We pack powders and feed in paper and plastic bags, and stack them on pallets by hand at the end of each line. We want a floor-mounted four-axis bag palletizing robot, complete with its bag gripper, to sell with our packing lines.

1. Volume and price: 150 a year; a middle-priced machine.
2. Payload: 210 kg at the tool flange, gripper included. The flange is ISO 9409-1-160-6-M10, so that customers can fit other tools.
3. Bags: 50 kg, up to 800 mm long and 140 mm thick, 400 to 500 mm wide. They must stay level throughout.
4. Pick-up: from a roller table, 2.3 m from the robot's turning axis, bag underside 0.7 m above the floor. Roller spacing can suit the gripper.
5. Stacking: bag centres 1.2 to 1.9 m from the turning axis, from a pallet top at 0.15 m to a finished stack of 2.0 m.
6. Turning: 300 degrees for the robot, and 300 degrees for the bag.
7. Duty: 500 bags an hour, two shifts a day, with 8,000 hours before a main drive part wears out.
8. Placing: within 5 mm.
9. Neither the arm nor a held bag may drop if power or air fails.
10. Supplies: three-phase 380 V at 6.5 kVA, air at 0.5 MPa. The control cabinet stands apart and isn't part of this request.
11. Site: a concrete pad 1.0 m square. The machine must weigh less than 1,500 kg, for our lifting gear.
12. The hall is dusty. Keep dust out of the robot's bearings.
13. Motors must be changeable with the arm in place.

The designer's answer:

**What the brief asks of the arm**

The payload weighs 210 x 9.81 = 2.06 kN. At 2.3 m it puts 4.7 kN m on any shoulder joint, before the arm's own weight. At 500 bags an hour a cycle lasts 7.2 s. Most moves are level swings or straight lifts, and the bag never tilts.

**1. A pantograph, driven by two short slides**

- *A jointed arm* needs a shoulder drive or balancer for up to those 4.7 kN m, and two joints that move together for every straight lift.
- *A mast with direct slides* needs about 2 m of upright guide and over 1 m of level guide, out in the dust.
- *A pantograph* keeps both slides in a housing. One motor gives pure reach and the other pure lift, and a level move does no work against the payload's weight.

I take the pantograph, with a ratio of six. The reach carriage's 250 mm becomes 1,500 at the wrist, and the lift carriage's 460 becomes 2,300. A ratio of four would need 767 mm of lift travel. A ratio of eight would raise the payload's pull on the lift screw from 5 to 7 times its weight.

The links follow: front upright 1,200 between pins, rear upright 1,440, short link 260, forearm 1,560. The hand's axis works from 1.06 to 2.56 m.

**2. Giving up two far corners**

At full reach and full height, the lift and reach pins would stand 511 mm apart. The links between them span only 240 + 260 = 500. In the low far corner the front upright would come down on the covers. The controller therefore rounds off 350 x 590 mm high and 400 x 400 low, measured at the wrist. Full height remains out to 2.2 m and full depth out to 2.16 m, which covers the pallets.

Hardware guards both corners. A switch trips when the short link folds to 44 degrees from the uprights, and a pad then parts the uprights. Another switch watches the front upright's heel, and two buffered posts catch it.

**3. Lift: the axis that carries the weight**

The payload pulls the lift carriage upward with 5 x 2.06 = 10.3 kN. With the arm I estimate 21 kN at worst, still to be tested.

- A 4.4 kW servo, a 2:1 belt and a 50 x 12 screw give 28.4 x 2 x 2π / 0.012 x 0.9 = 26.7 kN.
- The fixed bearing sits at the bottom, so the screw works in tension.
- The laden arm turns the screw back with 21,000 x 0.012 / 2π x 0.9 = 36 N m. A 50 N m brake on the screw itself holds it even if the belt breaks.
- The screw must pass beside the rear upright, 163 mm off centre. The guide blocks stand 224 apart along each rail and share 21 x 163 / 224 = 15 kN of side load.

**4. Reach, waist and hand**

- *Reach:* 210 kg at 5 m/s² needs 210 x 5 x 6 = 6.3 kN at the carriage, and the arm's own mass adds to it. A 2.9 kW servo, a 40:24 belt and a 40 x 20 screw give 8.7 kN rated and 21 peak.
- *Waist:* a cross-roller ring takes the tilt, which is 5.3 kN m from the payload at 2.56 m. The hollow 59:1 reducer below it then carries mainly torque, 1,960 N m rated. A shim under the hub lets it sit on both.
- *Hand:* a 750 W servo on a 67:1 reducer gives 2.4 x 67 x 0.75 = 120 N m. Bag and gripper, at an estimated 7.4 kg m² and 10 rad/s², need 74.

**5. Links that resist the waist, not just the weight**

Weight stresses the arm little. At the elbow the payload gives the forearm 2.06 x 1.3 = 2.7 kN m on about 108 cm³, with hub and grease holes taken out: 25 MPa. The waist's 4.9 kN m peak twists the uprights, so they are closed boxes. If the front one (180 x 160 x 6) takes it all, the shear is 4.9 x 10⁶ / (2 x 174 x 154 x 6) = 15 MPa. A 6 mm diaphragm in each open end keeps the tubes square.

**6. Pivots without play**

Play at a carriage pin grows five or six times at the wrist. Each main pivot has a 40 mm pin in paired tapered roller bearings. A spacer or sleeve faced to suit sets the preload. Shims peeled to within 0.05 under the upright caps let the screws grip both bearing stack and fork.

**7. A hand that stays level by linkage**

Two rods and an elbow plate form parallelograms with the front upright and the forearm. No fifth motor is needed. The rods also carry the cable conduit, clear of the folding links.

**8. Forks that reach between rollers**

Suction is unreliable on dusty paper, and side clamps squeeze a soft bag. Two rows of eight tines go under it instead. They are 18 wide at 82 pitch, which leaves 64 mm for a roller.

- Half a bag and half the press force at the tine tips need (245 + 320) x 0.147 = 83 N m a side. A 63 mm cylinder on a 93 mm arm gives over 140.
- Each tine then carries 71 N. At its tip that makes 45 MPa in the bend, and 90 at the screw hole.
- The tips dip 36 mm as they open. The table needs 46 mm free below the bags, and each bag drops at least that far. Beside a bag already laid, the forks must open above it, so the drop grows by that bag's thickness.
- Each carrier slides 52 mm by hand to suit the bag's width. A rubber-faced plate presses the bag down.

**9. Cables through a turning waist**

The harness passes through an 80 mm tube in the reducer. It hangs below in a slack bow over 1 m long, laid untwisted at mid-swing, so it turns only 165 degrees each way.

**Making 150 a year**

- *Turning frame:* cut S355 plates, milled singly, then bolted and dowelled, so that no weld pulls the rail seats out of line.
- *Pedestal, uprights, forearm:* welded from cut plate, folded sheet or tube. The links' bearing and cap seats are bored after welding.
- *Wrist housing:* sand-cast ductile iron. It wraps the motor and holds the seats of two pivot pins in one piece, and one pattern serves every year's batch.
- *Main pivot pins:* 42CrMo4, quenched, tempered and ground.
- *Covers:* 2 mm sheet, folded and welded.
- *Gripper:* aluminium frame, steel arms, stainless tines that unbolt singly.
- *Bought:* servos, reducers, ring, screws, rails, belts, bearings, cylinders, valves.

**Assembly and service**

1. Weld the pedestal; add top plate, reducer, motor, belt and ring.
2. Set the frame on the hub; fit the reach screw with its bulkhead, then rails and reach carriage.
3. Fit the lift screw and rails. Pin lift carriage, rear upright and short link on the bench, then bolt them on.
4. Add front upright, forearm and elbow plate, shimming the caps.
5. Fit the lift deck with brake, motor and belt, then wrist and rods.
6. Bolt on the gripper; lay cables; close covers and panels.

Once the right cover is off, the reach motor, with its pulley locked first, leaves through a window in the frame's right side, and the lift motor sideways. A new waist belt passes over the harness's free end after its plugs, air hose, earth lug and saddle cap are undone.

**Check against the brief**

1. Volume: met by the chosen processes. Price: not costed; that needs suppliers' quotes, and the buyer's figure for a middle-priced machine.
2. Payload 210 kg: met at rest (26.7 kN against 21). At full lift speed it needs 21 x 0.3 / 0.9 = 7 kW from a 4.4 kW motor, so heavy loads must lift more slowly. The hand's bearing takes 740 N m, so a 210 kg load must centre within 0.36 m of the axis, less when moving. Flange: met in holes, pilot, dowel and rim, which is turned to the standard's 200 mm; 230 would stand 15 proud of a tool's own rim all round.
3. Bags: length (the ends overhang the tines by 104 mm), thickness (up to 171 mm), width and level carrying met. The widest bags set the carriers' 52 mm of slide: it gives 510 between the guards and 501 between their screw heads, where 50 would leave only 497.
4. Pick-up at 2.3 m and 0.7 m: met, outside both lost corners.
5. Stacking: met; bag undersides from 0.02 to 2.32 m over the whole band.
6. Turning: met, 330 degrees each. The waist's end stop is for slow overruns only. At full speed the payload alone holds 3.0 kJ, and the stop dog would bend. Dog, stop and buffers must be enlarged to halt payload and arm from full speed, within the 15 degrees to spare at each end; that energy, the buffers' room and the links' strength are still to be worked out, as the payload alone would put at least 3.0 / 0.26 = 11.5 kN m on the arm, against the drive's 4.9.
7. 500 bags an hour: to be tested. Two 1.5 s swings, four 0.8 s lifts and two 0.3 s fork strokes make 6.8 s. Life: to be tested. At 15.6 kN, with a bag and a 50 kg gripper, the lift screw should last (110 / 15.6)³ = 350 million turns, about 13,000 hours at 53 turns a bag. The lives of both reducers, the reach screw, bearings and belts at this duty are still to be worked out.
8. Placing within 5 mm: to be tested; the drop beside a laid bag, 140 + 46 = 186 mm for the thickest, is the main doubt. If bags stray, the forks must be altered to open in less height.
9. Power or air failure: met for the arm, missed for a held bag. Every servo has a brake, the fork valve stays put, and check valves lock the fork cylinders. How long the locked air holds a bag is to be tested. Each fork cylinder must be of a type that locks its rod at the shut end of the stroke until air comes to open it; whether the lock clears its neighbours is to be checked.
10. Voltage and air: met, with 400 V class servos and cylinders sized for 0.5 MPa. 6.5 kVA: to be tested; a full-load lift at full speed would exceed it. The controller caps the drives so that they and the 24 V supply together stay within 6.5 kVA; what lift speed that leaves, and whether it still allows 500 bags an hour, is to be worked out.
11. Pad: met in size, with an 890 mm foot. The anchors stand 100 mm from the pad's edge, so their hold in the concrete is to be worked out from the pad's depth and grade, which the buyer must give, and then tested. Mass: met; the parts as drawn come to about 1,350 kg with gripper.
12. Dust: met at the main pivots, the slewing ring, the levelling rods and the fork shafts, which are sealed. The rod ends have rubber boots, the yoke's bushes O-rings, and the fork shafts 6005-2RS bearings. Missed at the housing: the covers' slot for the uprights is open, 250 mm wide and more. The guide blocks and ball nuts have wiper seals against the dust that falls in, but how long these last is to be tested, and the housing needs regular cleaning. To end the miss, a bellows that follows the uprights and the levelling rod must close the slot.
13. Motors: met, but the reach carriage must be blocked before its motor comes out, as that motor holds its only brake. An M8 screw, kept on the bulkhead, locks the reach pulley to it, and is run in by hand. Eight holes in the pulley and three threads behind it give a match every 15 degrees, or 5 mm at the wrist. If the motor is dead, a pin spanner in the holes turns the pulley to the next match while the brake is let off. Even the drive's peak of 21 kN would put only 21,000 x 0.020 / 2π / 0.035 = 1.9 kN across the screw, or 58 MPa. The waist's motor, which also holds its axis's only brake, leaves through a pedestal window. Before that, the waist must be turned to 105.5 degrees and a 16 mm bar pushed up through the datum bracket into the frame floor, so that the arm can't swing. The hand's motor comes out downward with the wrist plate, once gripper and flange are off.

The model below still lacks the larger waist stop, the rod locks and the slot's bellows. All three must be made before release; without the first two, people could be hurt.

design.py (build123d, millimetres) builds the pieces and their assembly, and ends with product, the parts list, where each made piece names the folder of its shop programs. Its other words: bodies: what moves as one, the first standing still; joins: how the copies of a body hold; joints: a tree, each at 0 in the pose drawn; stops: copies that meet at the end of a range; loops: pins that close a linkage; couples: gears, screws, belts and cables; cables: drawn only; order: each copy with the way it comes from, and how far; show: about six seconds of the product at work; stands: false if it is held, hung or bolted down; mounted: what a wall, door or bench holds; yearly: how many are made in a year; spec: the ratings, loads, sizes and flows of such a product; drives: what moves each axis; tools: tool points with their payload; unit: two parts of one bought reducer or screw; tolerances: datums, sizes and fits that matter, by piece. Part 1 of 5:

FILE: design.py
"""Four-axis pantograph palletizer for 210 kg, with a fork gripper for bags."""
import math
from contextlib import contextmanager
from functools import partial, wraps
from types import SimpleNamespace as Sizes

from build123d import *


def polar(r, angle, centre=(0, 0)):
    return centre[0] + r * math.cos(math.radians(angle)), centre[1] + r * math.sin(math.radians(angle))


def circle_of(pcd, count, start=0):
    return [polar(pcd / 2, start + 360 * k / count) for k in range(count)]


def corners(a, b, centre=(0, 0)):
    return [(centre[0] + i * a, centre[1] + j * b) for i, j in ((1, 1), (-1, 1), (-1, -1), (1, -1))]


def on(spots, z):
    return [(x, y, z) for x, y in spots]


def belt_centres(teeth, length):
    """Centre distance of a motor pulley and a wheel of so many teeth under a stock belt."""
    small, large = (n * belt_pitch / math.pi for n in (motor_teeth, teeth))
    free = length - math.pi * (small + large) / 2
    return (free + math.sqrt(free**2 - 2 * (large - small) ** 2)) / 4


# ---------------------------------------------------------------- pantograph (x, z in the arm's plane)
ratio = 6
link_len, crank_len = 260, 240  # C-E = B-D, and A-B
front_len, rear_len, fore_len = (ratio - 1) * crank_len, ratio * crank_len, ratio * link_len
upright_angle, fore_angle, hand_angle, pedestal_angle = 70.5, -30.5, 54, -37
D = (80, 1592)  # front upright on the reach carriage
E = polar(front_len, upright_angle, D)
C = polar(-link_len, fore_angle, E)
F = polar(fore_len, fore_angle, C)
B = polar(-link_len, fore_angle, D)
A = polar(-crank_len, upright_angle, B)
upper_crank, lower_crank = (183, 43), (180, 136)  # length and angle of the two levelling cranks
H, G, L = polar(*upper_crank, E), polar(*upper_crank, F), polar(*lower_crank, D)  # ends of the levelling rods
waist_range, hand_range, fork_stroke, press_range, width_travel = (-112, 218), (-132, 198), 100, (-45, 55), 52
reach_range, lift_range = (-115, 135), (-293, 167)  # working travel of the carriages: 1,500 and 2,300 at the wrist
trip, run_out, waist_trip = 2, 15, 0.5  # past the working travel a limit switch trips; then the carriage meets buffers that give 20 more
fold_trip = 44  # between the uprights and the short link, where the fold switch trips as the arm stretches

# ---------------------------------------------------------------- pedestal
ped_w, ped_corner, ped_h, top_t = 660, 80, 1000, 50
collar_t, collar_w = 10, 36  # the top plate is machined loose, and screwed to a collar on the column
slab_t, collar_r, collar_row = top_t - collar_t, ped_w / 2 - 22, (-200, -50, 50, 200)
collar_screws = [polar(y, a + 90, polar(collar_r, a)) for a in range(0, 360, 90) for y in collar_row]
foot_w, foot_corner, foot_t, foot_hole, anchor_at, anchor_d = 890, 60, 20, 520, 320, 24
panel_t, panel_gap, panel_rows, panel_screw_off = 2, 1.5, (85, 390, 915), 20
column_t, column_r, column_seam, window_w, window_z = 8, 10, 60, 360, (130, 850)
harness_x, harness_z, harness_t, saddle_half, saddle_ear, saddle_screws = -10, 180, 12, 66, 15, (-57, 57)  # the harness's lower clamp
bow_r, bow_lean, bow_step = 150, 20, 22  # the slack bow in which it hangs
column_h = ped_h - top_t - foot_t
datum_base, datum_tip, datum_out, datum_wall, datum_pocket, datum_screws = 280, 100, 160, 38, 30, (-110, 110)
datum_r, datum_d, datum_angle = 460, 16, 217.5  # setting holes in bracket and frame floor
stop_r, stop_h, stop_w, stop_key, stop_sink, stop_screws, stop_buffer_z = (234, 318), 46, 40, 10, 17, (252, 288), 26
dog_r, dog_w, dog_t, dog_h, dog_head, dog_screws, dog_dowels = 270, 40, 50, 86, (180, 20), (-70, 70), (-42, 42)
waist_switch_r = 284
waist_switch_angle = 180 - (waist_range[1] - waist_range[0]) / 2 - waist_trip - math.degrees(math.asin(dog_w / 2 / waist_switch_r))  # from the stop
waist_switches = [polar(waist_switch_r, s * waist_switch_angle - 90) for s in (1, -1)]
sockets = {"waist": (-45, 350), "reach": (-45, 260), "lift": (45, 170), "signals": (-45, 170), "arm": (45, 260), "pedestal": (45, 350)}
foot_earths, panel_earth, floor_earth, lug_sheet = [(-275, -20), (-275, 20), (-300, 20)], (-100, 170), (-90, 190), 1.5
socket_d, socket_in, harness_plug_in, harness_plug_floor, air_port, air_d = 42, 22, 66, 46, (135, 260), 16

# ---------------------------------------------------------------- waist (z from the pedestal's top)
ring_d, ring_race, ring_bore, ring_h, ring_step, ring_seat = 450, 350, 250, 50, 5, 2
top_tooling = circle_of(480, 4, 45)  # hold the plate on the mill
ring_outer_holes, ring_inner_holes = circle_of(420, 16, 11.25), circle_of(300, 16, 11.25)
ring_nipples = [((*polar(ring_d / 2, a), ring_h / 2), (*polar(1, a), 0)) for a in (0, 90, 180)]
hub_d, hub_top, hub_sink, hub_pilot, hub_shim = 395, 105, 15, 100, 2
tube_d, tube_wall, tube_len, tube_top = 80, 3, 290, hub_top + 5
reducer_d, reducer_flange, reducer_seat, reducer_out, reducer_in, reducer_bore = 270, 330, -22, 20, -121, 84
input_d, register_d, register_h = 120, 132, 4  # a rim on the waist pulley centres it on the reducer's input
reducer_rim, reducer_sink = reducer_seat + 20, 10  # top of its flange
reducer_holes, output_holes, input_holes = circle_of(300, 12, 15), circle_of(170, 8, 22.5), circle_of(102, 6)
waist_ratio, hand_ratio = 59, 67  # cycloidal stages

# ---------------------------------------------------------------- motors and belts
motor_w, motor_flange, motor_spigot, motor_shaft, motor_shaft_len, motor_holes = 180, 18, 114.3, 35, 79, circle_of(200, 4, 45)
belt_pitch, belt_w, pulley_w, pulley_hub, pulley_off, motor_teeth = 8, 30, 38, 14, 28, 24  # 8M
waist_teeth, reach_teeth, lift_teeth = 60, 40, 48
waist_belt, reach_belt, lift_belt = 720, 560, 656
waist_centres, reach_centres, lift_centres = belt_centres(waist_teeth, waist_belt), belt_centres(reach_teeth, reach_belt), belt_centres(lift_teeth, lift_belt)
plate_t, slack, tension, tension_slot = 20, 8, 4, 14.5  # a motor slides in by slack to take its belt, and out by tension
motor_plate, post_spots, post_stud, motor_washer_t = (95, 150), corners(55, 125), 18, 2.5
post_len = pulley_w + pulley_off - reducer_in - plate_t - slab_t
post_flats, post_relief = 16, (9.4, 4)  # length of the spanner flats; diameter and width of the thread's relief

# ---------------------------------------------------------------- turning frame and slides
floor_z = ped_h + hub_top
frame_z, seat_z = floor_z + plate_t, floor_z + plate_t - 2  # the floor's top, and the milled seats of the sides
floor_x, floor_half, floor_sink = (-408, 320), 297, 10
lip_screws = [(x, y) for x in (-394, 309) for y in (-285, 285)]
m8_sink, block_sink, rail_sink, dowel_len = 9, 10, 12, 24
dowel_slip = 10.03  # a pair of dowels is pressed into one piece and slips into the other, whose holes take up the error of their spacing
dowel_zone = 0.05  # position tolerance of the bulkhead's dowel holes, which lie farthest apart
rail_w, rail_h, rail_pitch, block_h, block_w, block_len, block_holes = 34, 29, 80, 55, 70, 112, corners(25, 25)  # size 35 profile rail
shoulder = 3  # the right rails and blocks bear sideways on shoulders of this height; the left ones are set parallel to them
stand, rebate_y = block_h - shoulder, (-215, 213)  # from a rail's seat to its carriage; where the carriage's rebates begin
reach_rail, lift_rail = (-167, 540, 7), (1130, 870, 11)  # start, length and screws
reach_t, lift_t, carriage_half, lug_h, lug_t, lug_r, lug_screws, lug_dowels = 48, 28, 285, 105, 40, 55, (-38, 38), (-14, 14)
side_t, rail_y, side_x, tower_x, horn_x, deck_z = 40, 250, (A[0] - lug_h + stand, 415), -178, -250, 1910
side_in, rail_z, nose_z = rail_y - side_t / 2, D[1] - lug_h - reach_t - stand, 1228
side_windows = {1: (-100, 305, 1150, 1340, 25), -1: (-100, 305, 1150, 1270, 25)}  # for the cables, and on the right to take out the reach motor
side_screws, side_dowel, side_tooling = (-255, -170, -70, 60, 180, 290), -212, [(-200, 1170), (360, 1315), (60, 1360), (-200, 1450), (-200, 1830)]
rib_x, rib_screws = -250, range(1205, 1846, 128)
rib_outline = [(0, 1130), (25, 1130, 5), (62, 1300, 20), (62, 1750, 20), (20, 1900, 5), (0, 1900)]
bulkhead = Sizes(x=318, t=25, z=(1132, 1385), screws=(1200, 1243, 1287, 1330), dowels=(1170, 1360), tooling=corners(165, 32, (0, 1322)))
cross_wall = Sizes(x=-143, t=20, z=(1140, 1250), screws=(1180, 1210), dowels=(1155, 1235), tooling=[(-180, 1195), (180, 1195), (0, 1300)])
reach_blocks, reach_plate_x, reach_wing, lift_blocks, lift_plate_z, lift_wing = (-45, 70), (-78, 82, 103), 175, (-108, 116), (-143, -75, 55, 151), 205
reach_lugs, lift_lugs, anchor_foot, anchor_screws, anchor_dowels = 45, 25, (-78, 15), (-63, 0), (-42, -21)  # the lugs' inner faces; the rod's anchor
ball_screws = {  # with DIN 69051 nuts; off: from the screw to its carriage; at: the nut block's place on it
    "Reach": Sizes(d=40, lead=20, nut_d=63, nut_len=90, flange=93, flange_t=14, flats=70, pcd=78, bolt=8, bolt_len=30, turn=0, off=62,
        block=(100, 45), at=(-4, 0)),
    "Lift": Sizes(d=50, lead=12, nut_d=75, nut_len=110, flange=110, flange_t=16, flats=85, pcd=93, bolt=10, bolt_len=35, turn=90, off=83,
        block=(94, 56), at=(-46, -163))}
thrust_bearings = {  # each sits in a recess of its plate, with the lock nut in the hole beyond
    "Reach": Sizes(bore=30, d=80, w=28, race=46, nut=45, holes=circle_of(63, 6, 30), bolt=6, sink=8),
    "Lift": Sizes(bore=35, d=110, w=66, race=62, nut=52, holes=circle_of(88, 12, 15), bolt=8, sink=11)}
nut_block_len, nut_block_holes, nut_dowels, lock_nut_h, float_d, float_w = 60, corners(15, 20), (-34, 34), 12, 52, 15
reach_screw_z = rail_z + stand - ball_screws["Reach"].off
reach_motor_z = reach_screw_z - reach_centres
lift_screw_at, lift_motor_y = (side_x[0] - stand + ball_screws["Lift"].off, ball_screws["Lift"].at[1]), -205
lift_motor_at = (lift_screw_at[0] + math.sqrt(lift_centres**2 - (lift_motor_y - lift_screw_at[1]) ** 2), lift_motor_y)
brake_d, brake_h, brake_hub, brake_bore, brake_holes = 125, 45, 52, 30, circle_of(112, 3, 30)
deck_screws, deck_dowels, belt_switch_at = [(-230, -241), (-189, -259)], [(-230, -259), (-189, -241)], (-110, -278)
deck_jack = (tower_x, lift_motor_y + motor_holes[2][1], plate_t / 2)
jack_w, jack_spots, jack_screws = 20, [(-70, 1345), (70, 1345)], (-14, 14)
# an M8 screw locks the reach pulley to the bulkhead while the motor is out: holes in the pulley, threads behind it, and where the screw is kept
latch_holes, latch_threads, latch_rest = circle_of(70, 8), circle_of(70, 6)[2:5], (-140, 1330)
buffer_len, buffer_z, buffer_post_screws = 50, 1468, [(385, 1275), (385, 1355)]
buffer_post_x = D[0] + reach_range[1] + run_out + reach_plate_x[2] + buffer_len
stop_rod_x, stop_rod_y, stop_rod_len, stop_ring, stop_washer_t, stop_jam_t = -391, 165, 700, 60, 8, 10
striker_h, striker_out, striker_screws = 40, 60, (-32, 32)
low_ring_z = frame_z + stop_jam_t + stop_washer_t
striker_z = low_ring_z + buffer_len + lift_range[1] + run_out - A[1]  # its underside, from pin A
high_ring_z = A[1] - lift_range[0] + run_out + striker_z + striker_h
flag_y, flag_len, flag_w, flag_t, flag_holes, reach_flag_x, lift_flag_z = 211, 112, 40, 3, [(-8, -20), (8, -20)], 40, -57
switch_len, switch_past = side_in + side_t - flag_y - 2, flag_w / 2 + trip
sensor_spots = [(D[0] + reach_flag_x + end + way * switch_past, rail_z - 37) for end, way in zip(reach_range, (-1, 1))]
sensor_spots += [(side_x[0] + 50, A[1] + lift_flag_z - end - way * switch_past) for end, way in zip(lift_range, (-1, 1))]
junction_at, conduit_clip_at, lead_gland_at, grease_screws = (130, 1322), (-55, 1350), (-196, 1540), (-18, 18)
rest_x, rest_y, rest_z, rest_t, rest_depth, rest_screws = 392, 102.5, 1477, 25, 50, (1295, 1335, 1375)  # the buffers under the front upright
droop_at, droop_t, droop_screws = (350, 1530), 6, [(384, 1445), (400, 1445)]  # the switch that trips before the upright meets them
droop_y, droop_out = rest_y + rest_t / 2 + droop_t, droop_t + 2

# ---------------------------------------------------------------- covers (inner faces; x, z)
cover_t, cover_r, cover_ring_y, cover_flat_y, cover_top, lip_len = 2, 2, 300, 340, 2003, 28
cover_ring = [(-410, floor_z), (325, floor_z), (425, 1216), (425, 1540), (-38, cover_top), (-372, cover_top), (-453, 1788), (-453, 1180)]
cover_flat = [(-422, 1292), (324, 1292), (324, 1484), (-144, 1952), (-341, 1952), (-422, 1737)]
slot_half, slot_rear, rod_slot_half, rod_slot_from = 125, 1560, 205, (265, 1700)
slot_front = rest_z + buffer_len - 22  # runs on down the front for the full stroke of the rest posts' buffers
cover_screw_x, seam_screws, strap_t = (side_x[0] + horn_x) / 2, (1268, 1484), 4

# ---------------------------------------------------------------- links
pin_d, pin_play, pin_out, cheek_t, cap_h = 40, 0.02, 4, 20, 19
cup_seat = 67.96  # P7
taper_d, taper_w, cup_w, seal_w, sleeve_d, seat_depth, shoulder_d, link_gap = 68, 19, 14.5, 7, 48, 27, 58, 5  # 32008X bearings
abut_d, abut_len, seal_lead = 46, 4, 2  # a 32008X's abutment at the cone's small face, clear of the cage (da, Ca); a sleeve's ramp for the seal
cone_in = seat_depth - taper_w  # of a cone's outer face from the seat's mouth; its inner face is flush with the seat's floor
spot_depth, spot_room, cap_shim_t = 2, 2, 1  # each cap lies on a shim, in a spot face that is cut after welding
cap_sink = spot_depth - cap_shim_t
cap_spigot, peg_r, peg_d, peg_len, peg_out = cheek_t - cap_sink + link_gap + cone_in, 29.5, 5, 14, 5  # a peg keeps each cap from turning
peg_clear = peg_d + 0.5  # the spigot alone centres a cap, so its peg stands in a clearance hole
# box sections
upright_w, front_w, front_wall, front_tube, front_taper, heel_taper, front_cap = 180, 160, 6, (200, 985), (305, 388), (255, 332), 84
rear_w, rear_wall, rear_tube, rear_taper, rear_cap = 140, 5, (400, 750, 1245), (232, 272), 70
tube_mitre = 12  # at the uprights' heads, where the forearm folds in
front_mouth, rear_mouth = (tube[-1] - w * math.tan(math.radians(tube_mitre)) for tube, w in ((front_tube, front_w), (rear_tube, rear_w)))  # the mitres' low sides
diaphragm_t, diaphragm_in, diaphragm_gap, vent_d = 6, 6, 0.15, 8  # plates welded into the tubes' mouths keep them square under the waist's torque
foot_flare, cheek_tip, foot_tooling = 110, 2, [(120, 0), (440, 0)]
front_out, rear_out, end_disc_d, disc_t = upright_w / 2 + cheek_t, rear_w / 2 + cheek_t, 56, 8
front_seat, rear_seat = front_out - cap_sink, rear_out - cap_sink  # the undersides of the caps' heads
link_t, link_r, fore_w, fore_t, fore_bend, fore_hub = 60, 50, 110, 5, 10, 96
fold_pad, fold_pad_base, fold_pad_x, fold_pad_screws = (50, 176, 20), 4, 240, (-40, 40)  # between the uprights
fold_switch_y, lead_clips, lead_clip_off = -50, (0, 180), 8  # on the left foot cheek
fold_switch_x = crank_len + round((link_r - fold_switch_y * math.cos(math.radians(fold_trip))) / math.sin(math.radians(fold_trip)))
fore_outline = [(-65, -70), (1605, -70), (1625, 57), (152, 137), (-148, 20)]  # from C toward F
conduit_d, conduit_grip, conduit_rise, clamp_t, clamp_w, clamp_screws = 28, 27.6, 55, 12, 52, (-20, 20)
upper_clamps, lower_clamps = (285, 985), (160, 835)
plate_y, elbow_t, crank_hub, rod_d, rod_wall, washer_t, jam_t, spacer_len = 115, 25, 60, 22, 4, 3, 8, 9
hub_cap_d, hub_cover_t, hub_cover_screws = 60, 4, circle_of(82, 6)
crank_nipple_z = (seal_w + seat_depth - cup_w - crank_hub) / 2  # between the outer cup and its seal, 25 from the elbow plate
eye_w, eye_len, eye_shank = 21, 37, 66  # M16 rod end: width, and from its centre to the jam nut and to its tip
elbow_washers = 2  # under the lower rod's upper ball, so that the corners of its jam nut clear the elbow plate
upper_rod_y, lower_rod_y = plate_y - spacer_len - eye_w / 2, plate_y + elbow_t + elbow_washers * washer_t + eye_w / 2
anchor_y = lower_rod_y + eye_w / 2 + washer_t
yoke_len, yoke_t, yoke_leg, yoke_bevel, yoke_pin, yoke_bush, yoke_clamp_at = 185, 36, 25.5, 6, 20, 23, (168, 55)

# ---------------------------------------------------------------- wrist (from pin F)
wrist_half, wrist_wall, hand_x, wrist_floor, wrist_r, lug_top_r, nose_top = 80, 20, 148, -60, 48, 24, 15
eye_pad_d, eye_pad_y, yoke_play, yoke_bush_flange = 38, wrist_half + 2, 0.25, 1.5  # machined pads for the yoke's bushes
yoke_in = eye_pad_y + yoke_play + yoke_bush_flange
yoke_pin_half = yoke_in + yoke_leg + yoke_play
boss_x, boss_z, boss_w, hood_len, hood_t = 246, (-50, -10), 36, 100, 6
wrist_plate_t, wrist_screws = 18, [polar(wrist_half - wrist_wall / 2, a) for a in (-90, -45, 0, 45, 90)]
small_motor_w, small_motor_len, small_motor_holes, small_motor_plugs = 80, 145, circle_of(90, 4, 45), [(6, -12), (6, 12)]
gear_d, gear_top, gear_len, gear_out_d, gear_out, gear_holes, gear_out_holes = 110, -75, 44, 86, -123, circle_of(98, 8, 22.5), circle_of(64, 6)
flange_z, flange_d, flange_t, spool_d, spool_top = -149, 200, 12, 124, -80
home_x, home_z, home_screws, wrist_earth = -72, -105, (-8, 8), (-60, 32)
tool_pilot, pilot_depth, tool_holes, tool_dowel = 100, 6, circle_of(160, 6, 30), (80, 0)  # ISO 9409-1-160-6-M10

# ---------------------------------------------------------------- gripper (x along the bag, z from the tool flange)
adapter_t, adapter_pilot, adapter_sink = 20, 5, 11
adapter_spigot = tool_pilot - 0.1  # its play takes up the error of the dowel's place
beam_w, slot_depth, beam_x, beam_y, adapter_screw_y = 50, 12, 96, (-300, 255), 100
beam_z, slide_play = -adapter_t - beam_w, 0.1
riser_h, riser_y, riser_screws, carrier_t, carrier_y, carrier_half = 30, (135, 200), (148, 187), 20, (135, 248), 152
carrier_z = beam_z - slide_play - riser_h - carrier_t
fork_y, fork_z, fork_block_t, fork_block_w, fork_bearing_w, shim_t = 172, -159, 30, 70, 12, 3
fork_block_x, fork_block_screw = carrier_half - fork_block_t / 2, 25
arm_x, arm_t, arm_foot, shaft_d, journal_d, shaft_cap_t = carrier_half + shim_t, 20, 16, 30, 25, 6
lever_r, lever_t, anchor_pin, anchor_eye, rod_eye, cylinder_x = 104, 20, (-196, -56), 30, 20, 34.5
lever_pin, lever_x = polar(lever_r, 62), cylinder_x - rod_eye / 2 - lever_t
eye_post_x, eye_post_t, eye_post_w, eye_post_screws = cylinder_x + anchor_eye / 2, 20, 40, (-11, 11)
fork_bore, barrel_d, piston_shut, fork_key_len = 63, 67, 215, 40
fork_hub_d, fork_hub_wall, fork_hub_len, fork_hub_screw, fork_boss_r = 54, 7.5, 42, 33, 36
piston_ends = (piston_shut - fork_stroke, piston_shut)
cylinder_len, anchor_span = math.dist(anchor_pin, (fork_y + lever_pin[0], fork_z + lever_pin[1])), math.dist(anchor_pin, (fork_y, fork_z))
lever_shut, lever_open = (math.degrees(math.acos((anchor_span**2 + lever_r**2 - s**2) / (2 * anchor_span * lever_r)))
    for s in (cylinder_len, cylinder_len - fork_stroke))
fork_range = lever_shut - lever_open
bar_len, bar_h, bar_t, bar_out, bar_z, groove = 600, 30, 16, 56, -193, 3
tine_t, tine_w, tine_tip, tine_bend, tine_top, tine_bottom, tine_reach = 10, 18, 8, 15, 39, -85, 190
tine_spots = [82 * (k - 3.5) for k in range(8)]
guard_t, guard_z = 2, (-41, 79)
tie_x, tie_z, tie_d, tie_len, tie_flat, tie_clamp_y, tie_clamp_h, knob_stud = 142, -78, 12, 590, 2, 228, 40, 16
tie_flats = [sorted((s * (tie_clamp_y - 4), s * (tie_clamp_y + width_travel + 4))) for s in (1, -1)]  # a knob's tip stops at their ends
holder_size, holder_z = (35, 30), (-92, -30)
press_body, press_sink, press_z, press_t, press_pad_t, press_screw_y, press_holes = (44, 116, 135), 15, -300, 6, 5, 49, (-14, 14)
box_size, box_z, box_holes, lid_holes, board_size, board_holes = (124, 106, 60), -57, corners(30, 25), corners(54, 45), (90, 72), corners(40, 31)
end_plate_t, valve_y, board_t, terminal_y = 8, 222, 1.6, 26

S235, S355, DC01, C45, ALLOY = "mild steel S235", "structural steel S355", "steel DC01", "steel C45", "alloy steel 42CrMo4"
ALU, STAINLESS = "aluminium 6061-T6", "stainless steel 304"
RED, BLACK, GREY, BARE = "#d23a1c paint", "#1e2022 paint", "#55585c paint", "blackened steel"

# ================================================================ features
X, Y, UP = Vector(1, 0, 0), Vector(0, 1, 0), Vector(0, 0, 1)
DOWN, BASE = -UP, (Align.CENTER, Align.CENTER, Align.MIN)
PITCH = {3: 0.5, 4: 0.7, 5: 0.8, 6: 1, 8: 1.25, 10: 1.5, 12: 1.75, 16: 2, 20: 2.5}
CLEAR = {3: 3.4, 4: 4.5, 5: 5.5, 6: 6.6, 8: 9, 10: 11, 12: 13.5, 16: 17.5}
COUNTERBORE = {4: 8, 5: 9.5, 6: 11, 8: 14, 10: 18, 12: 20, 16: 26}
POINT = 0.18  # height of a 140 degree drill point, in diameters
edge_break = 0.3  # cut edges that a hand meets are brushed to this after cutting
pieces, makers = {}, {}
hole_table, thread_table, turning = [], [], []  # of the piece last built


def piece(name, **facts):
    """Enters a piece in the parts list. Building it fills the hole and thread tables anew."""
    def enter(make):
        @wraps(make)
        def build(**sizes):
            hole_table.clear(), thread_table.clear()
            part = make(**sizes)
            if thread_table and "bought" in facts:
                facts["threads"] = list(thread_table)
            return part
        pieces[name], makers[name] = facts, build
        return build
    return enter


def made(name, material, finish):
    return piece(name, folder=name.lower().replace(" ", "_"), material=material, finish=finish)


def bought(name, sold_as, finish, grams=None, material="steel"):
    return piece(name, bought=sold_as, finish=finish, material=material, **({"grams": grams} if grams else {}))


def polygon(points):
    return Face(Wire.make_polygon([Vector(*p) for p in points]))


def outline(points):
    """A face through corners (x, y) or (x, y, fillet radius)."""
    spots, runs = [Vector(*p[:2]) for p in points], []
    for k, p in enumerate(points):
        here, r = spots[k], p[2] if len(p) > 2 else 0
        back, ahead = (spots[k - 1] - here).normalized(), (spots[(k + 1) % len(spots)] - here).normalized()
        half = math.radians(back.get_angle(ahead)) / 2
        runs.append([here + back * (r / math.tan(half)), here + (back + ahead).normalized() * (r / math.sin(half) - r), here
            + ahead * (r / math.tan(half))] if r else [here])
    return joined(runs)


def joined(runs):
    edges = []
    for run, after in zip(runs, runs[1:] + runs[:1]):
        if len(run) > 1:
            edges.append(Edge.make_three_point_arc(*run))
        if (after[0] - run[-1]).length > 1e-6:
            edges.append(Edge.make_line(run[-1], after[0]))
    face = Face(Wire(edges))
    return face if face.normal_at().Z > 0 else -face


def wrap(circles):
    """The face inside a band laid anticlockwise round circles (x, y, r); r = 0 is a corner, r < 0 a hollow."""
    def normal(a, b):
        return math.degrees(math.atan2(b[1] - a[1], b[0] - a[0]) - math.acos((a[2] - b[2]) / math.dist(a[:2], b[:2])))
    runs = []
    for k, c in enumerate(circles):
        first, last = normal(circles[k - 1], c), normal(c, circles[(k + 1) % len(circles)])
        sweep = (last - first) % 360 - 360 * (c[2] < 0)
        runs.append([Vector(*polar(c[2], first + sweep * f, c)) for f in ((0, 0.5, 1) if c[2] else (0,))])
    return joined(runs)


def folded(line, t, r):
    """The section of a sheet that lies left of the line and is bent to the inner radius r at each corner."""
    spots = [Vector(*p) for p in line]
    lefts = [UP.cross(b - a).normalized() for a, b in zip(spots, spots[1:])]
    near, far = [], []
    for p, a, b in zip(spots, lefts[:1] + lefts, lefts + lefts[-1:]):
        turn, q = a.cross(b).Z, p + (a + b) * (t / (1 + a.dot(b)))
        radii = (0, 0) if abs(turn) < 1e-9 else (r + t, r) if turn > 0 else (r, r + t)
        near.append((p.X, p.Y, radii[0])), far.append((q.X, q.Y, radii[1]))
    return outline(near + far[::-1])


def octagon(width, corner, inset=0):
    a = width / 2 - inset
    b = width / 2 - corner - inset * (math.sqrt(2) - 1)
    return [(a, -b), (a, b), (b, a), (-b, a), (-a, b), (-a, -b), (-b, -a), (b, -a)]


def oblong(x0, x1, y0, y1, r=0):
    return outline([(x0, y0, r), (x1, y0, r), (x1, y1, r), (x0, y1, r)])


def disc(d, at=(0, 0)):
    return Face(Wire.make_circle(d / 2, Plane(origin=(*at, 0))))


def slot(d, a, b):
    return wrap([(*a, d / 2), (*b, d / 2)])


def hexagon(flats, start=0):
    return polygon(circle_of(flats / math.cos(math.pi / 6), 6, start))


def pad(face, z0, z1, plane=Plane.XY, mode=Mode.ADD):
    """Extrudes one sketch face, or several, from z0 to z1 of the plane."""
    extrude([plane.offset(z0).location * f for f in (face if isinstance(face, list) else [face])], z1 - z0, dir=plane.z_dir, mode=mode)


cut = partial(pad, mode=Mode.SUBTRACT)


def break_edges(p, t, size=edge_break):
    """Chamfers the cut edges of a sheet or plate, but for those t long, across its thickness. A size of 0 leaves them as the laser does."""
    normals = {}
    for face in p.faces():
        for e in face.edges():
            if e.geom_type != GeomType.LINE or abs(e.length - t) > 0.01:
                normals.setdefault(e, []).append(face.normal_at(e @ 0.5))
    if size:
        chamfer([e for e, n in normals.items() if n[0].dot(n[-1]) < 0.9], size)


def spun(profile):
    """A solid of revolution about Z through (diameter, z)."""
    return Solid.revolve(polygon([(d / 2, 0, z) for d, z in profile]), 360, Axis.Z)


def turned(profile):
    revolve(polygon([(d / 2, 0, z) for d, z in profile]), Axis.Z)
    turning[:] = profile


def ring(bore, outside, z0, z1, edge=0):
    lead = [(outside - 2 * edge, z0), (outside, z0 + edge), (outside, z1 - edge), (outside - 2 * edge, z1)] if edge else [(outside, z0), (outside, z1)]
    turned([(bore, z0), *lead, (bore, z1)])


def hole(points, out, profile, **facts):
    """Sinks the profile (diameter, depth) in at each point, against the face's normal out."""
    tool = spun([(0, 0), *((d, -z) for d, z in profile), *([(0, -profile[-1][1])] if profile[-1][0] else [])])
    add([Plane(p, z_dir=out).location * tool for p in points], mode=Mode.SUBTRACT)
    hole_table.extend(dict(at=Vector(p), out=Vector(out), **facts) for p in points)


def drilled(points, out, d, depth, ream=False):
    hole(points, out, [(d, 0), (d, depth)], kind="ream" if ream else "drill", d=d, depth=depth, through=True)


def blind_drilled(points, out, d, depth):
    hole(points, out, [(d, 0), (d, depth), (0, depth + POINT * d)], kind="drill", d=d, depth=depth, through=False)


def dowelled(points, out, d, depth):
    """Blind reamed holes."""
    pilot = round(d - 0.2, 1)
    hole(points, out, [(d, 0), (d, depth), (pilot, depth), (0, depth + POINT * pilot)], kind="ream", d=d, depth=depth, through=False)


def cleared(points, out, size, depth, sink=0):
    """Clearance holes for a screw, with a counterbore if sink is given."""
    d, head = CLEAR[size], COUNTERBORE.get(size)
    hole(points, out, ([(head, 0), (head, sink), (d, sink)] if sink else [(d, 0)]) + [(d, depth)], kind="drill", d=d, depth=depth, through=True,
        head=head, sink=sink)


def spot_faced(points, out, size, depth):
    head = COUNTERBORE[size]
    hole(points, out, [(head, 0), (head, depth)], kind="counterbore", d=CLEAR[size], depth=depth, through=False, head=head, sink=depth)


def countersunk(points, out, size, depth):
    d, head = CLEAR[size], 2.24 * size
    hole(points, out, [(head, 0), (d, (head - d) / 2), (d, depth)], kind="drill", d=d, depth=depth, through=True, cone=head)


def thread(start, end, d, pitch=None, male=False):
    thread_table.append({"male": male, "d": d, "pitch": pitch or PITCH[d], "from": list(Vector(start)), "to": list(Vector(end))})


def tapped(points, out, size, depth, through=False, pitch=None):
    pitch = pitch or PITCH[size]
    core, deep = round(size - pitch + 0.01, 1), depth if through else depth + math.ceil(2 * pitch)
    below = [] if through else [(core, depth), (core, deep), (0, deep + POINT * core)]
    hole(points, out, [(size, 0), (size, depth), *below], kind="tap", d=core, depth=deep, through=through, size=size, pitch=pitch, tap_depth=depth)
    for p in points:
        thread(p, Vector(p) - Vector(out) * depth, size, pitch)


def seat(points, out, d, depth, lead=0.8):
    """A bored H7 seat with a lead-in chamfer."""
    hole(points, out, [(d + 2 * lead, 0), (d, lead), (d, depth)], kind="seat", d=d, depth=depth, lead=lead)


def pegged(points, out):
    """Blind holes that grip half of a 10 mm dowel."""
    dowelled(points, out, 9.98, dowel_len / 2 + 2)


def grease_way(points, out, depth):
    """A nipple's thread, and the passage from it to a bearing."""
    drilled(points, out, 4, depth)
    tapped(points, out, 6, 8)


def key_size(d):
    """Width, height and depth in the shaft of a DIN 6885 key."""
    return (6, 6, 3.5) if d <= 22 else (8, 7, 4) if d <= 30 else (10, 8, 5)


def shaft_keyway(d, z, length):
    w, _, deep = key_size(d)
    cut(slot(w, (0, z - (length - w) / 2), (0, z + (length - w) / 2)), d / 2 - deep, d, Plane.YZ)


def hub_keyway(d, z0, z1):
    w, h, deep = key_size(d)
    cut(oblong(0, d / 2 + h - deep + 0.3, -w / 2, w / 2), z0, z1)


def plain_ring(bore, outside, height, edge=0):
    with BuildPart() as p:
        ring(bore, outside, 0, height, edge)
    return p.part


# ================================================================ pedestal
@made("Foot plate", S235, BLACK)
def make_foot_plate():
    with BuildPart() as p:
        pad(outline([(*q, 20) for q in octagon(foot_w, foot_corner)]), 0, foot_t)
        cut(disc(foot_hole), 0, foot_t)
        # open slots for eight M20 anchors
        cut([Rot(0, 0, a) * slot(anchor_d, (foot_w / 2 - 45, y), (foot_w / 2 + 20, y)) for a in range(0, 360, 90)
            for y in (-anchor_at, anchor_at)], 0, foot_t)
        break_edges(p, 0)  # with the upright corners of the slots
        tapped(on(circle_of(foot_w + 140, 4, 45), foot_t), UP, 16, foot_t, True)  # jacking screws
        tapped(on(foot_earths, foot_t), UP, 6, foot_t, True)
    return p.part


def panel_screws(inset):
    """Place and normal of the screws of the panel on +x, on a face so far under its outside."""
    (a, b), out = octagon(ped_w, ped_corner, inset)[1], []
    for side in (1, -1):
        x, y = polar(panel_screw_off, -45, ((a + b) / 2, (a + b) / 2))
        out.append(([(x, side * y, z) for z in panel_rows], Vector(1, side, 0).normalized()))
    return out + [([(a, 0, z) for z in panel_rows[::2]], X)]


@made("Column half", S235, BLACK)
def make_column_half():
    o = octagon(ped_w, ped_corner, panel_t)
    with BuildPart() as p:
        pad(folded([(-column_seam, o[7][1]), o[7], o[0], o[1], o[2], (column_seam, o[2][1])], column_t, column_r), foot_t, foot_t + column_h)
        window = oblong(-window_w / 2, window_w / 2, *window_z, 40)
        cut(window, 0, ped_w, Plane.YZ)
        cut(window, -ped_w, ped_w, Plane.XZ)  # behind the panels
        for turn in (0, 90, -90):
            for points, out in panel_screws(panel_t):
                points = [Vector(q).rotate(Axis.Z, turn) for q in points]
                if points[0].X > 1 or abs(points[0].X) < 1 and turn < 0:
                    tapped(points, out.rotate(Axis.Z, turn), 6, column_t, True)
    return p.part


def panel(p, edge):
    o = octagon(ped_w, ped_corner)
    x, y = polar(panel_gap / 2, -45, ((o[1][0] + o[1][1]) / 2,) * 2)
    pad(folded([(x, -y), o[0], o[1], (x, y)], panel_t, panel_t), foot_t + panel_gap, ped_h - top_t - panel_gap)
    break_edges(p, panel_t, edge)
    for points, out in panel_screws(0):
        cleared(points, out, 6, panel_t)


@made("Pedestal panel", DC01, BLACK)
def make_pedestal_panel(edge=edge_break):
    with BuildPart() as p:
        panel(p, edge)
    return p.part


@made("Connector panel", DC01, BLACK)
def make_connector_panel(edge=edge_break):
    with BuildPart() as p:
        panel(p, edge)
        cut([disc(socket_d + 0.5, q) for q in sockets.values()] + [disc(air_d + 0.5, air_port), disc(CLEAR[6], panel_earth)], 0, ped_w, Plane.YZ)
    return p.part


@made("Column collar", S235, BLACK)
def make_column_collar():
    with BuildPart() as p:
        pad(polygon(octagon(ped_w, ped_corner)), 0, collar_t)
        cut(outline([(*q, 20) for q in octagon(ped_w, ped_corner, collar_w)]), 0, collar_t)
        break_edges(p, collar_t)
        cleared(on(collar_screws, collar_t), UP, 12, collar_t)
    return p.part


@made("Harness bar", S235, BLACK)
def make_harness_bar():
    """Stands across the foot plate, and holds the cables in an open saddle, so that their twist doesn't reach the plugs."""
    heel, toe = foot_hole / 2 + 5, foot_hole / 2 + 45
    half = [(heel, foot_t), (toe, foot_t), (toe, foot_t + 20, 5), (saddle_half, harness_z - 25, 10), (saddle_half, harness_z)]
    with BuildPart() as p:
        pad(outline([(0, harness_z - 60, 100), *half, *((-x, *rest) for x, *rest in half[::-1])]), -harness_t, 0)
        cut(disc(tube_d - 2 * tube_wall, (0, harness_z)), -harness_t, 0)
        break_edges(p, harness_t)
        tapped([(x, harness_z, -harness_t / 2) for x in saddle_screws], Y, 6, 17)
    return p.part


@made("Harness cap", S235, "zinc steel")
def make_harness_cap():
    with BuildPart() as p:
        pad([disc(tube_d + 20) & oblong(-saddle_half, saddle_half, 0, saddle_half), oblong(-saddle_half, saddle_half, 0, saddle_ear, 1)], -harness_t, 0)
        cut(disc(tube_d - 2 * tube_wall), -harness_t, 0)
        cleared([(x, saddle_ear, -harness_t / 2) for x in saddle_screws], Y, 6, saddle_ear)
    return p.part


stop_pocket = (-stop_w / 2 - 0.1, stop_w / 2 + 0.1, -stop_r[1] - 6, 6 - stop_r[0], 6.5)


@made("Top plate", S235, BLACK)
def make_top_plate():
    with BuildPart() as p:
        pad(polygon(octagon(ped_w, ped_corner)), -slab_t, 0)
        break_edges(p, slab_t)
        cut(disc(reducer_d + 0.1), -slab_t, 0)
        cut(disc(reducer_flange + 4), reducer_seat, 0)
        cut(disc(ring_d + 0.1), -ring_seat, 0)
        cut(oblong(*stop_pocket), -stop_key, 0)
        drilled(on(top_tooling, 0), UP, 8, slab_t)
        tapped(on(reducer_holes, reducer_seat), UP, 10, slab_t + reducer_seat, True)
        tapped(on(ring_outer_holes, -ring_seat), UP, 12, 24)
        tapped([(0, -r, -stop_key) for r in stop_screws], UP, 16, slab_t - stop_key, True)
        tapped(on(waist_switches, -slab_t), DOWN, 12, slab_t, True, pitch=1)
        tapped(on(collar_screws + [(-y, waist_centres + x) for x, y in post_spots], -slab_t), DOWN, 12, 24)
        tapped([(ped_w / 2, y, -top_t / 2) for y in datum_screws], X, 12, 24)
        for s in (1, -1):
            tapped([(x, s * ped_w / 2, -top_t / 2) for x in datum_screws], Y * s, 12, 24)  # for the transport brackets
    return p.part


@made("Datum bracket", S235, BLACK)
def make_datum_bracket():
    """A bar pushed up through it into the frame floor zeroes the waist."""
    with BuildPart() as p:
        pad(outline([(0, -datum_base / 2), (datum_out, -datum_tip / 2, 4), (datum_out, datum_tip / 2, 4), (0, datum_base / 2)]), 0, top_t)
        break_edges(p, top_t)
        cut(outline([(20, -70, 12), (110, -45, 12), (110, 45, 12), (20, 70, 12)]), 0, datum_pocket)
        cleared([(0, y, top_t / 2) for y in datum_screws], -X, 12, datum_wall)
        spot_faced([(datum_wall + 35, y, top_t / 2) for y in datum_screws], X, 12, 35)
        drilled([(datum_r - ped_w / 2, 0, top_t)], UP, datum_d, top_t, ream=True)
    return p.part


@made("Waist stop", S355, BLACK)
def make_waist_stop():
    """Stands in a pocket of the top plate, which takes the blow."""
    with BuildPart() as p:
        pad(outline([(stop_r[0], -stop_key), (stop_r[1], -stop_key), (stop_r[1], 20), (stop_r[1] - 13, stop_h, 4), (stop_r[0], stop_h, 3)]), 0, stop_w)
        cleared([(r, stop_h, stop_w / 2) for r in stop_screws], Y, 16, stop_h + stop_key, sink=stop_sink)
        for z, out in ((0, DOWN), (stop_w, UP)):
            tapped([(dog_r, stop_buffer_z, z)], out, 8, 12)
    return p.part


@made("Stop dog", S355, BLACK)
def make_stop_dog():
    """In a crash at full speed its stem bends, at 110 kN, before screws or dowels give."""
    half, head, stem = dog_head[0] / 2, dog_head[1], dog_w / 2
    with BuildPart() as p:
        pad(outline([(-half, 0), (-half, -head), (-stem, -head, 12), (-stem, -dog_h), (stem, -dog_h), (stem, -head, 12), (half, -head), (half, 0)]), 0, dog_t)
        tapped([(x, 0, dog_t / 2) for x in dog_screws], Y, 16, head, True)
        pegged([(x, 0, dog_t / 2) for x in dog_dowels], Y)
    return p.part


@made("Motor post", "free-cutting steel 11SMnPb30", "zinc steel")
def make_motor_post():
    core, relief = post_relief
    with BuildPart() as p:
        turned([(0, -post_stud), (10, -post_stud), (12, 1 - post_stud), (12, -relief), (core, -relief), (core, 0), (30, 0), (30, post_len - 0.5),
            (29, post_len), (0, post_len)])
        cut([oblong(s * 13.5, s * 17, -17, 17) for s in (1, -1)], post_len - post_flats, post_len)
        tapped([(0, 0, post_len)], UP, 12, 26)
        thread((0, 0, -relief), (0, 0, -post_stud), 12, male=True)
    return p.part


waist_jacks = [(x, y) for x, y in post_spots if x > 0]


@made("Waist motor plate", S235, GREY)
def make_waist_motor_plate():
    a, b = motor_plate
    with BuildPart() as p:
        pad(oblong(-a, a, -b, b, 12), 0, plate_t)
        cut([disc(motor_spigot + 0.1)] + [slot(tension_slot, (x - tension, y), (x + slack, y)) for x, y in post_spots], 0, plate_t)
        tapped(on(motor_holes, plate_t), UP, 12, plate_t, True)
        tapped([(a, y, plate_t / 2) for _, y in waist_jacks], X, 8, a - waist_jacks[0][0] - slack - 5, True)
    return p.part


@made("Turntable hub", S355, BLACK)
def make_turntable_hub():
    foot, under, spigot, pilot = reducer_out + hub_shim, ring_h + ring_step - ring_seat, ring_bore - 0.05, hub_pilot - 0.05
    with BuildPart() as p:
        turned([(tube_d + 0.2, foot), (spigot - 2, foot), (spigot, foot + 1), (spigot, under), (hub_d - 2, under), (hub_d, under + 1),
                (hub_d, hub_top - 1), (hub_d - 2, hub_top), (pilot, hub_top), (pilot, hub_top + 9), (pilot - 2, hub_top + 10), (tube_d + 0.2, hub_top + 10)])
        cleared(on(ring_inner_holes, hub_top), UP, 12, hub_top - under)
        cleared(on(output_holes, hub_top), UP, 12, hub_top - foot, sink=hub_sink)
    return p.part


@made("Hub shim", DC01, "steel")
def make_hub_shim():
    """Chosen by thickness, so that the hub sits on the slewing ring and on the reducer at once."""
    with BuildPart() as p:
        pad(disc(220), 0, hub_shim)
        cut([disc(reducer_bore + 6)] + [disc(CLEAR[12], q) for q in output_holes], 0, hub_shim)
    return p.part


@made("Cable tube", S235, BLACK)
def make_cable_tube():
    """Keeps the cables off the reducer's spinning input."""
    return plain_ring(tube_d - 2 * tube_wall, tube_d, tube_len)


# ================================================================ turning frame and slides
# The frame is screwed and dowelled together from finished plates, so that no weld pulls its seats out of line.
side_seats = [(side_x[0] - 15, floor_x[1] + 20, *sorted((s * side_in, s * (side_in + side_t + 2))), 10) for s in (1, -1)]
stop_rods = [(stop_rod_x, s * stop_rod_y) for s in (1, -1)]


def round_about(centre, spots):
    return [(centre[0] + x, centre[1] + y) for x, y in spots]


@made("Frame floor", S355, RED)
def make_frame_floor():
    b = thrust_bearings["Lift"]
    with BuildPart() as p:
        pad(oblong(*floor_x, -floor_half, floor_half, 10), 0, plate_t)
        break_edges(p, plate_t)
        cut([oblong(*q) for q in side_seats], seat_z - floor_z, plate_t)
        cut(disc(b.race + 4, lift_screw_at), 0, plate_t)
        cut(disc(b.d + 0.05, lift_screw_at), lock_nut_h, plate_t)
        seat([(0, 0, plate_t)], UP, hub_pilot, plate_t)
        cleared(on(ring_inner_holes, plate_t), UP, 12, plate_t, sink=floor_sink)
        cleared([(dog_r, y, plate_t) for y in dog_screws], UP, 16, plate_t, sink=floor_sink)
        cleared([(x, s * rail_y, 0) for x in side_screws for s in (1, -1)], DOWN, 10, seat_z - floor_z, sink=floor_sink)
        drilled([(dog_r, y, plate_t) for y in dog_dowels], UP, dowel_slip, plate_t, ream=True)
        drilled([(side_dowel, s * rail_y, seat_z - floor_z) for s in (1, -1)], UP, 10, seat_z - floor_z, ream=True)
        drilled([(*polar(datum_r, datum_angle), plate_t)], UP, datum_d, plate_t, ream=True)
        tapped(on(round_about(lift_screw_at, b.holes), lock_nut_h), UP, b.bolt, lock_nut_h, True)
        tapped(on(stop_rods, plate_t), UP, 20, plate_t, True)
        tapped(on(lip_screws + [floor_earth], plate_t), UP, 6, plate_t, True)
    return p.part


def rail_screws(length, count):
    return [length / 2 + rail_pitch * (k - (count - 1) / 2) for k in range(count)]


def wall_spots(wall, heights):
    return [(wall.x + wall.t / 2, z) for z in heights]


def frame_side(side):
    """Its top edge is the seat of a reach rail, its rear edge that of a lift rail. side: 1 is the right."""
    (x0, x1), mid = side_x, side_t / 2
    pad(outline([(x0, seat_z), (floor_x[1], seat_z), (x1, nose_z), (x1, rail_z), (tower_x, rail_z, 9.5), (tower_x, deck_z), (horn_x, deck_z, 9.5),
        (horn_x, cover_top), (x0, cover_top)]), 0, side_t)
    cut(oblong(*side_windows[side]), 0, side_t)
    tapped([(reach_rail[0] + s, rail_z, mid) for s in rail_screws(*reach_rail[1:])], Y, 8, 16)
    tapped([(x0, lift_rail[0] + s, mid) for s in rail_screws(*lift_rail[1:])], -X, 8, 16)
    tapped([(x, seat_z, mid) for x in side_screws], -Y, 10, 20)
    pegged([(side_dowel, seat_z, mid)], -Y)
    tapped([(tower_x, buffer_z, mid)], X, 10, 18)
    tapped([(cover_screw_x, cover_top, mid)], Y, 6, 12)
    drilled(on(side_tooling, side_t), UP, 8, side_t)
    cleared(on([(rib_x, z) for z in rib_screws], side_t), UP, 10, side_t)
    cleared(on(buffer_post_screws, side_t), UP, 16, side_t)
    for wall in (bulkhead, cross_wall):
        cleared(on(wall_spots(wall, wall.screws), side_t), UP, 10, side_t)
        drilled(on(wall_spots(wall, wall.dowels), side_t), UP, dowel_slip, side_t, ream=True)


@made("Right frame side", S355, GREY)
def make_right_frame_side():
    with BuildPart() as p:
        frame_side(1)
        top = rail_z + shoulder
        level = outline([(tower_x - 5, rail_z), (side_x[1], rail_z), (side_x[1], top), (tower_x, top, 9.5), (tower_x, top + 20), (tower_x - 5, top + 20)])
        pad([level, oblong(side_x[0] - shoulder, side_x[0], seat_z, cover_top)], 0, (side_t - rail_w) / 2)
        tapped([(x, deck_z, -y - side_in) for x, y in deck_screws], Y, 10, 24)
        pegged([(x, deck_z, -y - side_in) for x, y in deck_dowels], Y)
    return p.part


@made("Left frame side", S355, GREY)
def make_left_frame_side():
    with BuildPart() as p:
        frame_side(-1)
        tapped(on(sensor_spots, 0), DOWN, 12, side_t, True, pitch=1)
        tapped(on(round_about(junction_at, [q[::-1] for q in box_holes]), 0), DOWN, 5, 11)
        tapped([(*conduit_clip_at, 0)], DOWN, 6, 14)
        tapped([(*lead_gland_at, side_t)], UP, 12, side_t, True, pitch=1.5)
    return p.part


@made("Tower rib", S355, GREY)
def make_tower_rib():
    """Stiffens a side against the racking of the lift carriage."""
    with BuildPart() as p:
        pad(outline(rib_outline), 0, plate_t)
        tapped([(0, z, plate_t / 2) for z in rib_screws], -X, 10, 24)
    return p.part


def motor_slots(centre, way):
    """Openings in which a motor slides away from its wheel, to tension the belt."""
    return [slot(d, polar(-slack, way, q), polar(tension, way, q))
        for d, q in [(motor_spigot + 0.7, centre)] + [(tension_slot, q) for q in round_about(centre, motor_holes)]]

def wall_plate(wall, top, boss):
    """Ties the two sides, and is milled to their gauge. top and boss: half the width of its middle at the foot and at the head."""
    (z0, z1), head = wall.z, reach_screw_z + 50
    pad(outline([(-side_in, z0), (side_in, z0), (side_in, z1), (top, z1, 10), (boss, head, 10), (-boss, head, 10), (-top, z1, 10), (-side_in, z1)]), 0, wall.t)
    drilled(on(wall.tooling, wall.t), UP, 8, wall.t)
    for s in (1, -1):
        tapped([(s * side_in, z, wall.t / 2) for z in wall.screws], X * s, 10, 24)
        pegged([(s * side_in, z, wall.t / 2) for z in wall.dowels], X * s)


@made("Bulkhead", S355, GREY)
def make_bulkhead():
    b, centre, deep = thrust_bearings["Reach"], (0, reach_screw_z), bulkhead.t - lock_nut_h
    with BuildPart() as p:
        wall_plate(bulkhead, 140, 45)
        cut([disc(b.race + 4, centre), *motor_slots((0, reach_motor_z), -90)] + [oblong(s * 150 - 40, s * 150 + 40, 1160, 1265, 25) for s in (1, -1)], 0, bulkhead.t)
        seat([(*centre, 0)], DOWN, b.d, deep)
        tapped(on(round_about(centre, b.holes), deep), DOWN, b.bolt, lock_nut_h, True)
        tapped(on(round_about(centre, latch_threads), bulkhead.t), UP, 8, lock_nut_h, True)
        tapped([(*latch_rest, bulkhead.t)], UP, 8, bulkhead.t, True)
        tapped([(x + k, z, 0) for x, z in jack_spots for k in jack_screws], DOWN, 6, 12)
        tapped([(s * rest_y, z, bulkhead.t) for s in (1, -1) for z in rest_screws], UP, 12, bulkhead.t, True)
    return p.part


@made("Cross wall", S355, GREY)
def make_cross_wall():
    """The reach screw's far bearing floats in its bore."""
    with BuildPart() as p:
        wall_plate(cross_wall, 55, 42)
        cut(oblong(-140, 140, 1170, 1220, 24), 0, cross_wall.t)
        seat([(0, reach_screw_z, cross_wall.t)], UP, float_d, cross_wall.t)
    return p.part


@made("Jack block", S235, "zinc steel")
def make_jack_block():
    with BuildPart() as p:
        pad(oblong(-22, 22, -jack_w / 2, jack_w / 2), 0, jack_w)
        cleared([(x, 0, jack_w) for x in jack_screws], UP, 6, jack_w)
        tapped([(0, jack_w / 2, jack_w / 2)], Y, 8, jack_w, True)
    return p.part


@made("Lift deck", S355, GREY)
def make_lift_deck():
    """Carries the lift's motor and the screw's brake; the screw's upper bearing floats in its bore."""
    (x, y), front, ledge = lift_screw_at, lift_motor_at[0] + 98, horn_x + 10
    with BuildPart() as p:
        pad(outline([(x - 58, y + 50, 10), (x - 58, y - 20, 10), (x - 26, 2 - side_in, 10), (ledge, 2 - side_in, 2), (ledge, -side_in - side_t, 2),
            (tower_x, -side_in - side_t, 1), (tower_x, -floor_half, 5), (front, -floor_half, 12), (front, y + 50, 12)]), 0, plate_t)
        cut(motor_slots(lift_motor_at, 0), 0, plate_t)
        seat([(x, y, plate_t)], UP, float_d, plate_t)
        cleared(on(deck_screws, plate_t), UP, 10, plate_t)
        drilled(on(deck_dowels, plate_t), UP, dowel_slip, plate_t, ream=True)
        tapped(on(round_about(lift_screw_at, brake_holes), plate_t), UP, 6, plate_t, True)
        tapped([(belt_switch_at[0], belt_switch_at[1] + k, plate_t) for k in home_screws], UP, 4, 9)
        tapped([deck_jack], -X, 8, lift_motor_at[0] + motor_holes[2][0] - slack - 5 - tower_x, True)
    return p.part


@made("Buffer post", S355, GREY)
def make_buffer_post():
    """Goes on once the guide blocks are on their rail."""
    rear, front, low, high = bulkhead.x + bulkhead.t + 8, buffer_post_x + 35, buffer_post_screws[0][1] - 25, buffer_z + 27
    with BuildPart() as p:
        pad(outline([(rear, low, 8), (front, low, 8), (front, high, 8), (buffer_post_x, high), (buffer_post_x, rail_z, 10), (rear, rail_z - 20, 8)]), 0, side_t)
        tapped(on(buffer_post_screws, side_t), UP, 16, side_t, True)
        tapped([(buffer_post_x, buffer_z, side_t / 2)], -X, 10, 18)
    return p.part


@made("Rest post", S355, GREY)
def make_rest_post():
    """Stands on the bulkhead. Its buffer catches a heel cheek before the front upright comes down on the covers."""
    back, low, high = bulkhead.x + bulkhead.t, rest_screws[0] - 17, rest_screws[-1] + 17
    with BuildPart() as p:
        pad(outline([(back, low), (back + rest_depth, low, 5), (back + rest_depth, high, 15), (rest_x + 25, high + 45, 15), (rest_x + 25, rest_z, 1),
            (rest_x - 25, rest_z, 1), (rest_x - 25, high + 25, 15), (back, high)]), 0, rest_t)
        cleared([(back + rest_depth, z, rest_t / 2) for z in rest_screws], X, 12, rest_depth)
        tapped([(rest_x, rest_z, rest_t / 2)], Y, 10, 18)
        tapped(on(droop_screws, 0), DOWN, 6, 14)
    return p.part


@made("Switch arm", S235, "zinc steel")
def make_switch_arm():
    """Holds the droop switch beside the left heel cheek."""
    (x, z), (front, foot) = droop_at, droop_screws[1]
    with BuildPart() as p:
        pad(outline([(x + 20, foot - 12, 5), (front + 12, foot - 12, 5), (front + 12, foot + 12, 5), (x + 30, foot + 12, 5), (x + 12, foot + 45, 5),
            (x + 12, z + 12, 5), (x - 12, z + 12, 5), (x - 12, foot + 45, 5)]), 0, droop_t)
        cleared(on(droop_screws, 0), DOWN, 6, droop_t)
        tapped([(x, z, 0)], DOWN, 12, droop_t, True, pitch=1)
    return p.part


def block_screws(blocks):
    return [(b + x, s * rail_y + y) for b in blocks for s in (1, -1) for x, y in block_holes]


def lug_spots(inner, places):
    return [(x, s * (inner + lug_t / 2)) for s in (1, -1) for x in places]


def carriage_seats(t, blocks, lugs, nut, nut_sink=0):
    """Rebates and screws for the four guide blocks; screws and dowels for the lugs and the nut block."""
    cut([oblong(-carriage_half, carriage_half, y, math.copysign(carriage_half, y)) for y in rebate_y], 0, shoulder)
    cleared(on(block_screws(blocks), t), UP, 8, t - shoulder, sink=block_sink)
    cleared(on(round_about(nut, nut_block_holes), t), UP, 12, t, sink=nut_sink)
    cleared(on(lug_spots(lugs, lug_screws), 0), DOWN, 16, t)
    drilled(on(lug_spots(lugs, lug_dowels) + [(nut[0], nut[1] + y) for y in nut_dowels], 0), DOWN, dowel_slip, t, ream=True)


@made("Reach carriage", S355, GREY)
def make_reach_carriage():
    """Deep enough to bridge the rails under 20 kN without sagging on to the screw."""
    (x0, x1, x2), y = reach_plate_x, anchor_y + elbow_t / 2
    with BuildPart() as p:
        pad(outline([(x0, -carriage_half, 8), (x2, -carriage_half, 8), (x2, -reach_wing, 8), (x1, -reach_wing, 12), (x1, reach_wing, 12), (x2, reach_wing, 8),
            (x2, carriage_half, 8), (x0, carriage_half, 8)]), 0, reach_t)
        carriage_seats(reach_t, reach_blocks, reach_lugs, ball_screws["Reach"].at)
        cleared([(x, y, 0) for x in anchor_screws], DOWN, 12, reach_t)
        drilled([(x, y, 0) for x in anchor_dowels], DOWN, dowel_slip, reach_t, ream=True)
        tapped(on(round_about((reach_flag_x, flag_y), flag_holes), 0), DOWN, 5, 10)
        tapped([(x1, k, reach_t / 2) for k in grease_screws], X, 5, 12)
    return p.part


@made("Lift carriage", S355, GREY)
def make_lift_carriage():
    """Drawn lying on its blocks: x is the height above pin A. The rear upright leans back into the notches between its wings."""
    low, waist, neck, high = lift_plate_z
    half = [(waist, 105, 15), (low, 105, 8), (low, carriage_half, 8), (high, carriage_half, 8), (high, lift_wing, 8), (neck, lift_wing - 30, 20),
        (neck, rear_out + 8, 2), (neck - 32, rear_out + 8, 10), (neck - 32, lift_lugs + lug_t + 1, 10), (neck, lift_lugs + lug_t + 1, 1)]
    with BuildPart() as p:
        pad(outline(half + [(x, -y, r) for x, y, r in half[::-1]]), 0, lift_t)
        carriage_seats(lift_t, lift_blocks, lift_lugs, ball_screws["Lift"].at, 13)
        tapped([(striker_z + striker_h / 2, y + k, lift_t) for _, y in stop_rods for k in striker_screws], UP, 16, lift_t, True)
        tapped(on(round_about((lift_flag_z, flag_y), flag_holes), 0), DOWN, 5, 10)
        tapped([(0, k, lift_t) for k in grease_screws], UP, 5, 12)
    return p.part


@made("Striker", S355, BARE)
def make_striker():
    """Runs on a stop rod behind the lift carriage, between its two buffer rings."""
    with BuildPart() as p:
        pad(oblong(-striker_out, 0, -50, 50), 0, striker_h)
        drilled([(stop_rod_x - side_x[0] + stand + lift_t, 0, striker_h)], UP, 24, striker_h)
        cleared([(-striker_out, y, striker_h / 2) for y in striker_screws], -X, 16, striker_out)
    return p.part


@made("Stop washer", S355, "zinc steel")
def make_stop_washer():
    return plain_ring(21, stop_ring, stop_washer_t)


lug_nipple = (0, lug_r, (seal_w + lug_t - seat_depth) / 2)


@made("Pivot lug", S355, GREY)
def make_pivot_lug():
    with BuildPart() as p:
        pad(wrap([(0, 0, lug_r), (-lug_r, -lug_h, 0), (lug_r, -lug_h, 0)]), 0, lug_t)
        cut(disc(shoulder_d), 0, lug_t)
        seat([(0, 0, lug_t)], UP, cup_seat, seat_depth)
        seat([(0, 0, 0)], DOWN, cup_seat, seal_w)
        tapped([(x, -lug_h, lug_t / 2) for x in lug_screws], -Y, 16, 30)
        pegged([(x, -lug_h, lug_t / 2) for x in lug_dowels], -Y)
        grease_way([lug_nipple], Y, lug_r - shoulder_d / 2 + 1)
    return p.part


def nut_holes(b):
    return [polar(b.pcd / 2, b.turn + side + a) for side in (0, 180) for a in (-45, -15, 15, 45)]


def nut_block(axis):
    b = ball_screws[axis]
    half, top, mid = b.block[0] / 2, b.block[1], nut_block_len / 2
    with BuildPart() as p:
        pad(outline([(-half, -b.off), (half, -b.off), (half, top, 20), (-half, top, 20)]), 0, nut_block_len)
        seat([(0, 0, nut_block_len)], UP, b.nut_d, nut_block_len)
        tapped(on(nut_holes(b), nut_block_len), UP, b.bolt, 2 * b.bolt + 2)
        tapped([(y, -b.off, mid + x) for x, y in nut_block_holes], -Y, 12, 20)
        pegged([(y, -b.off, mid) for y in nut_dowels], -Y)
    return p.part
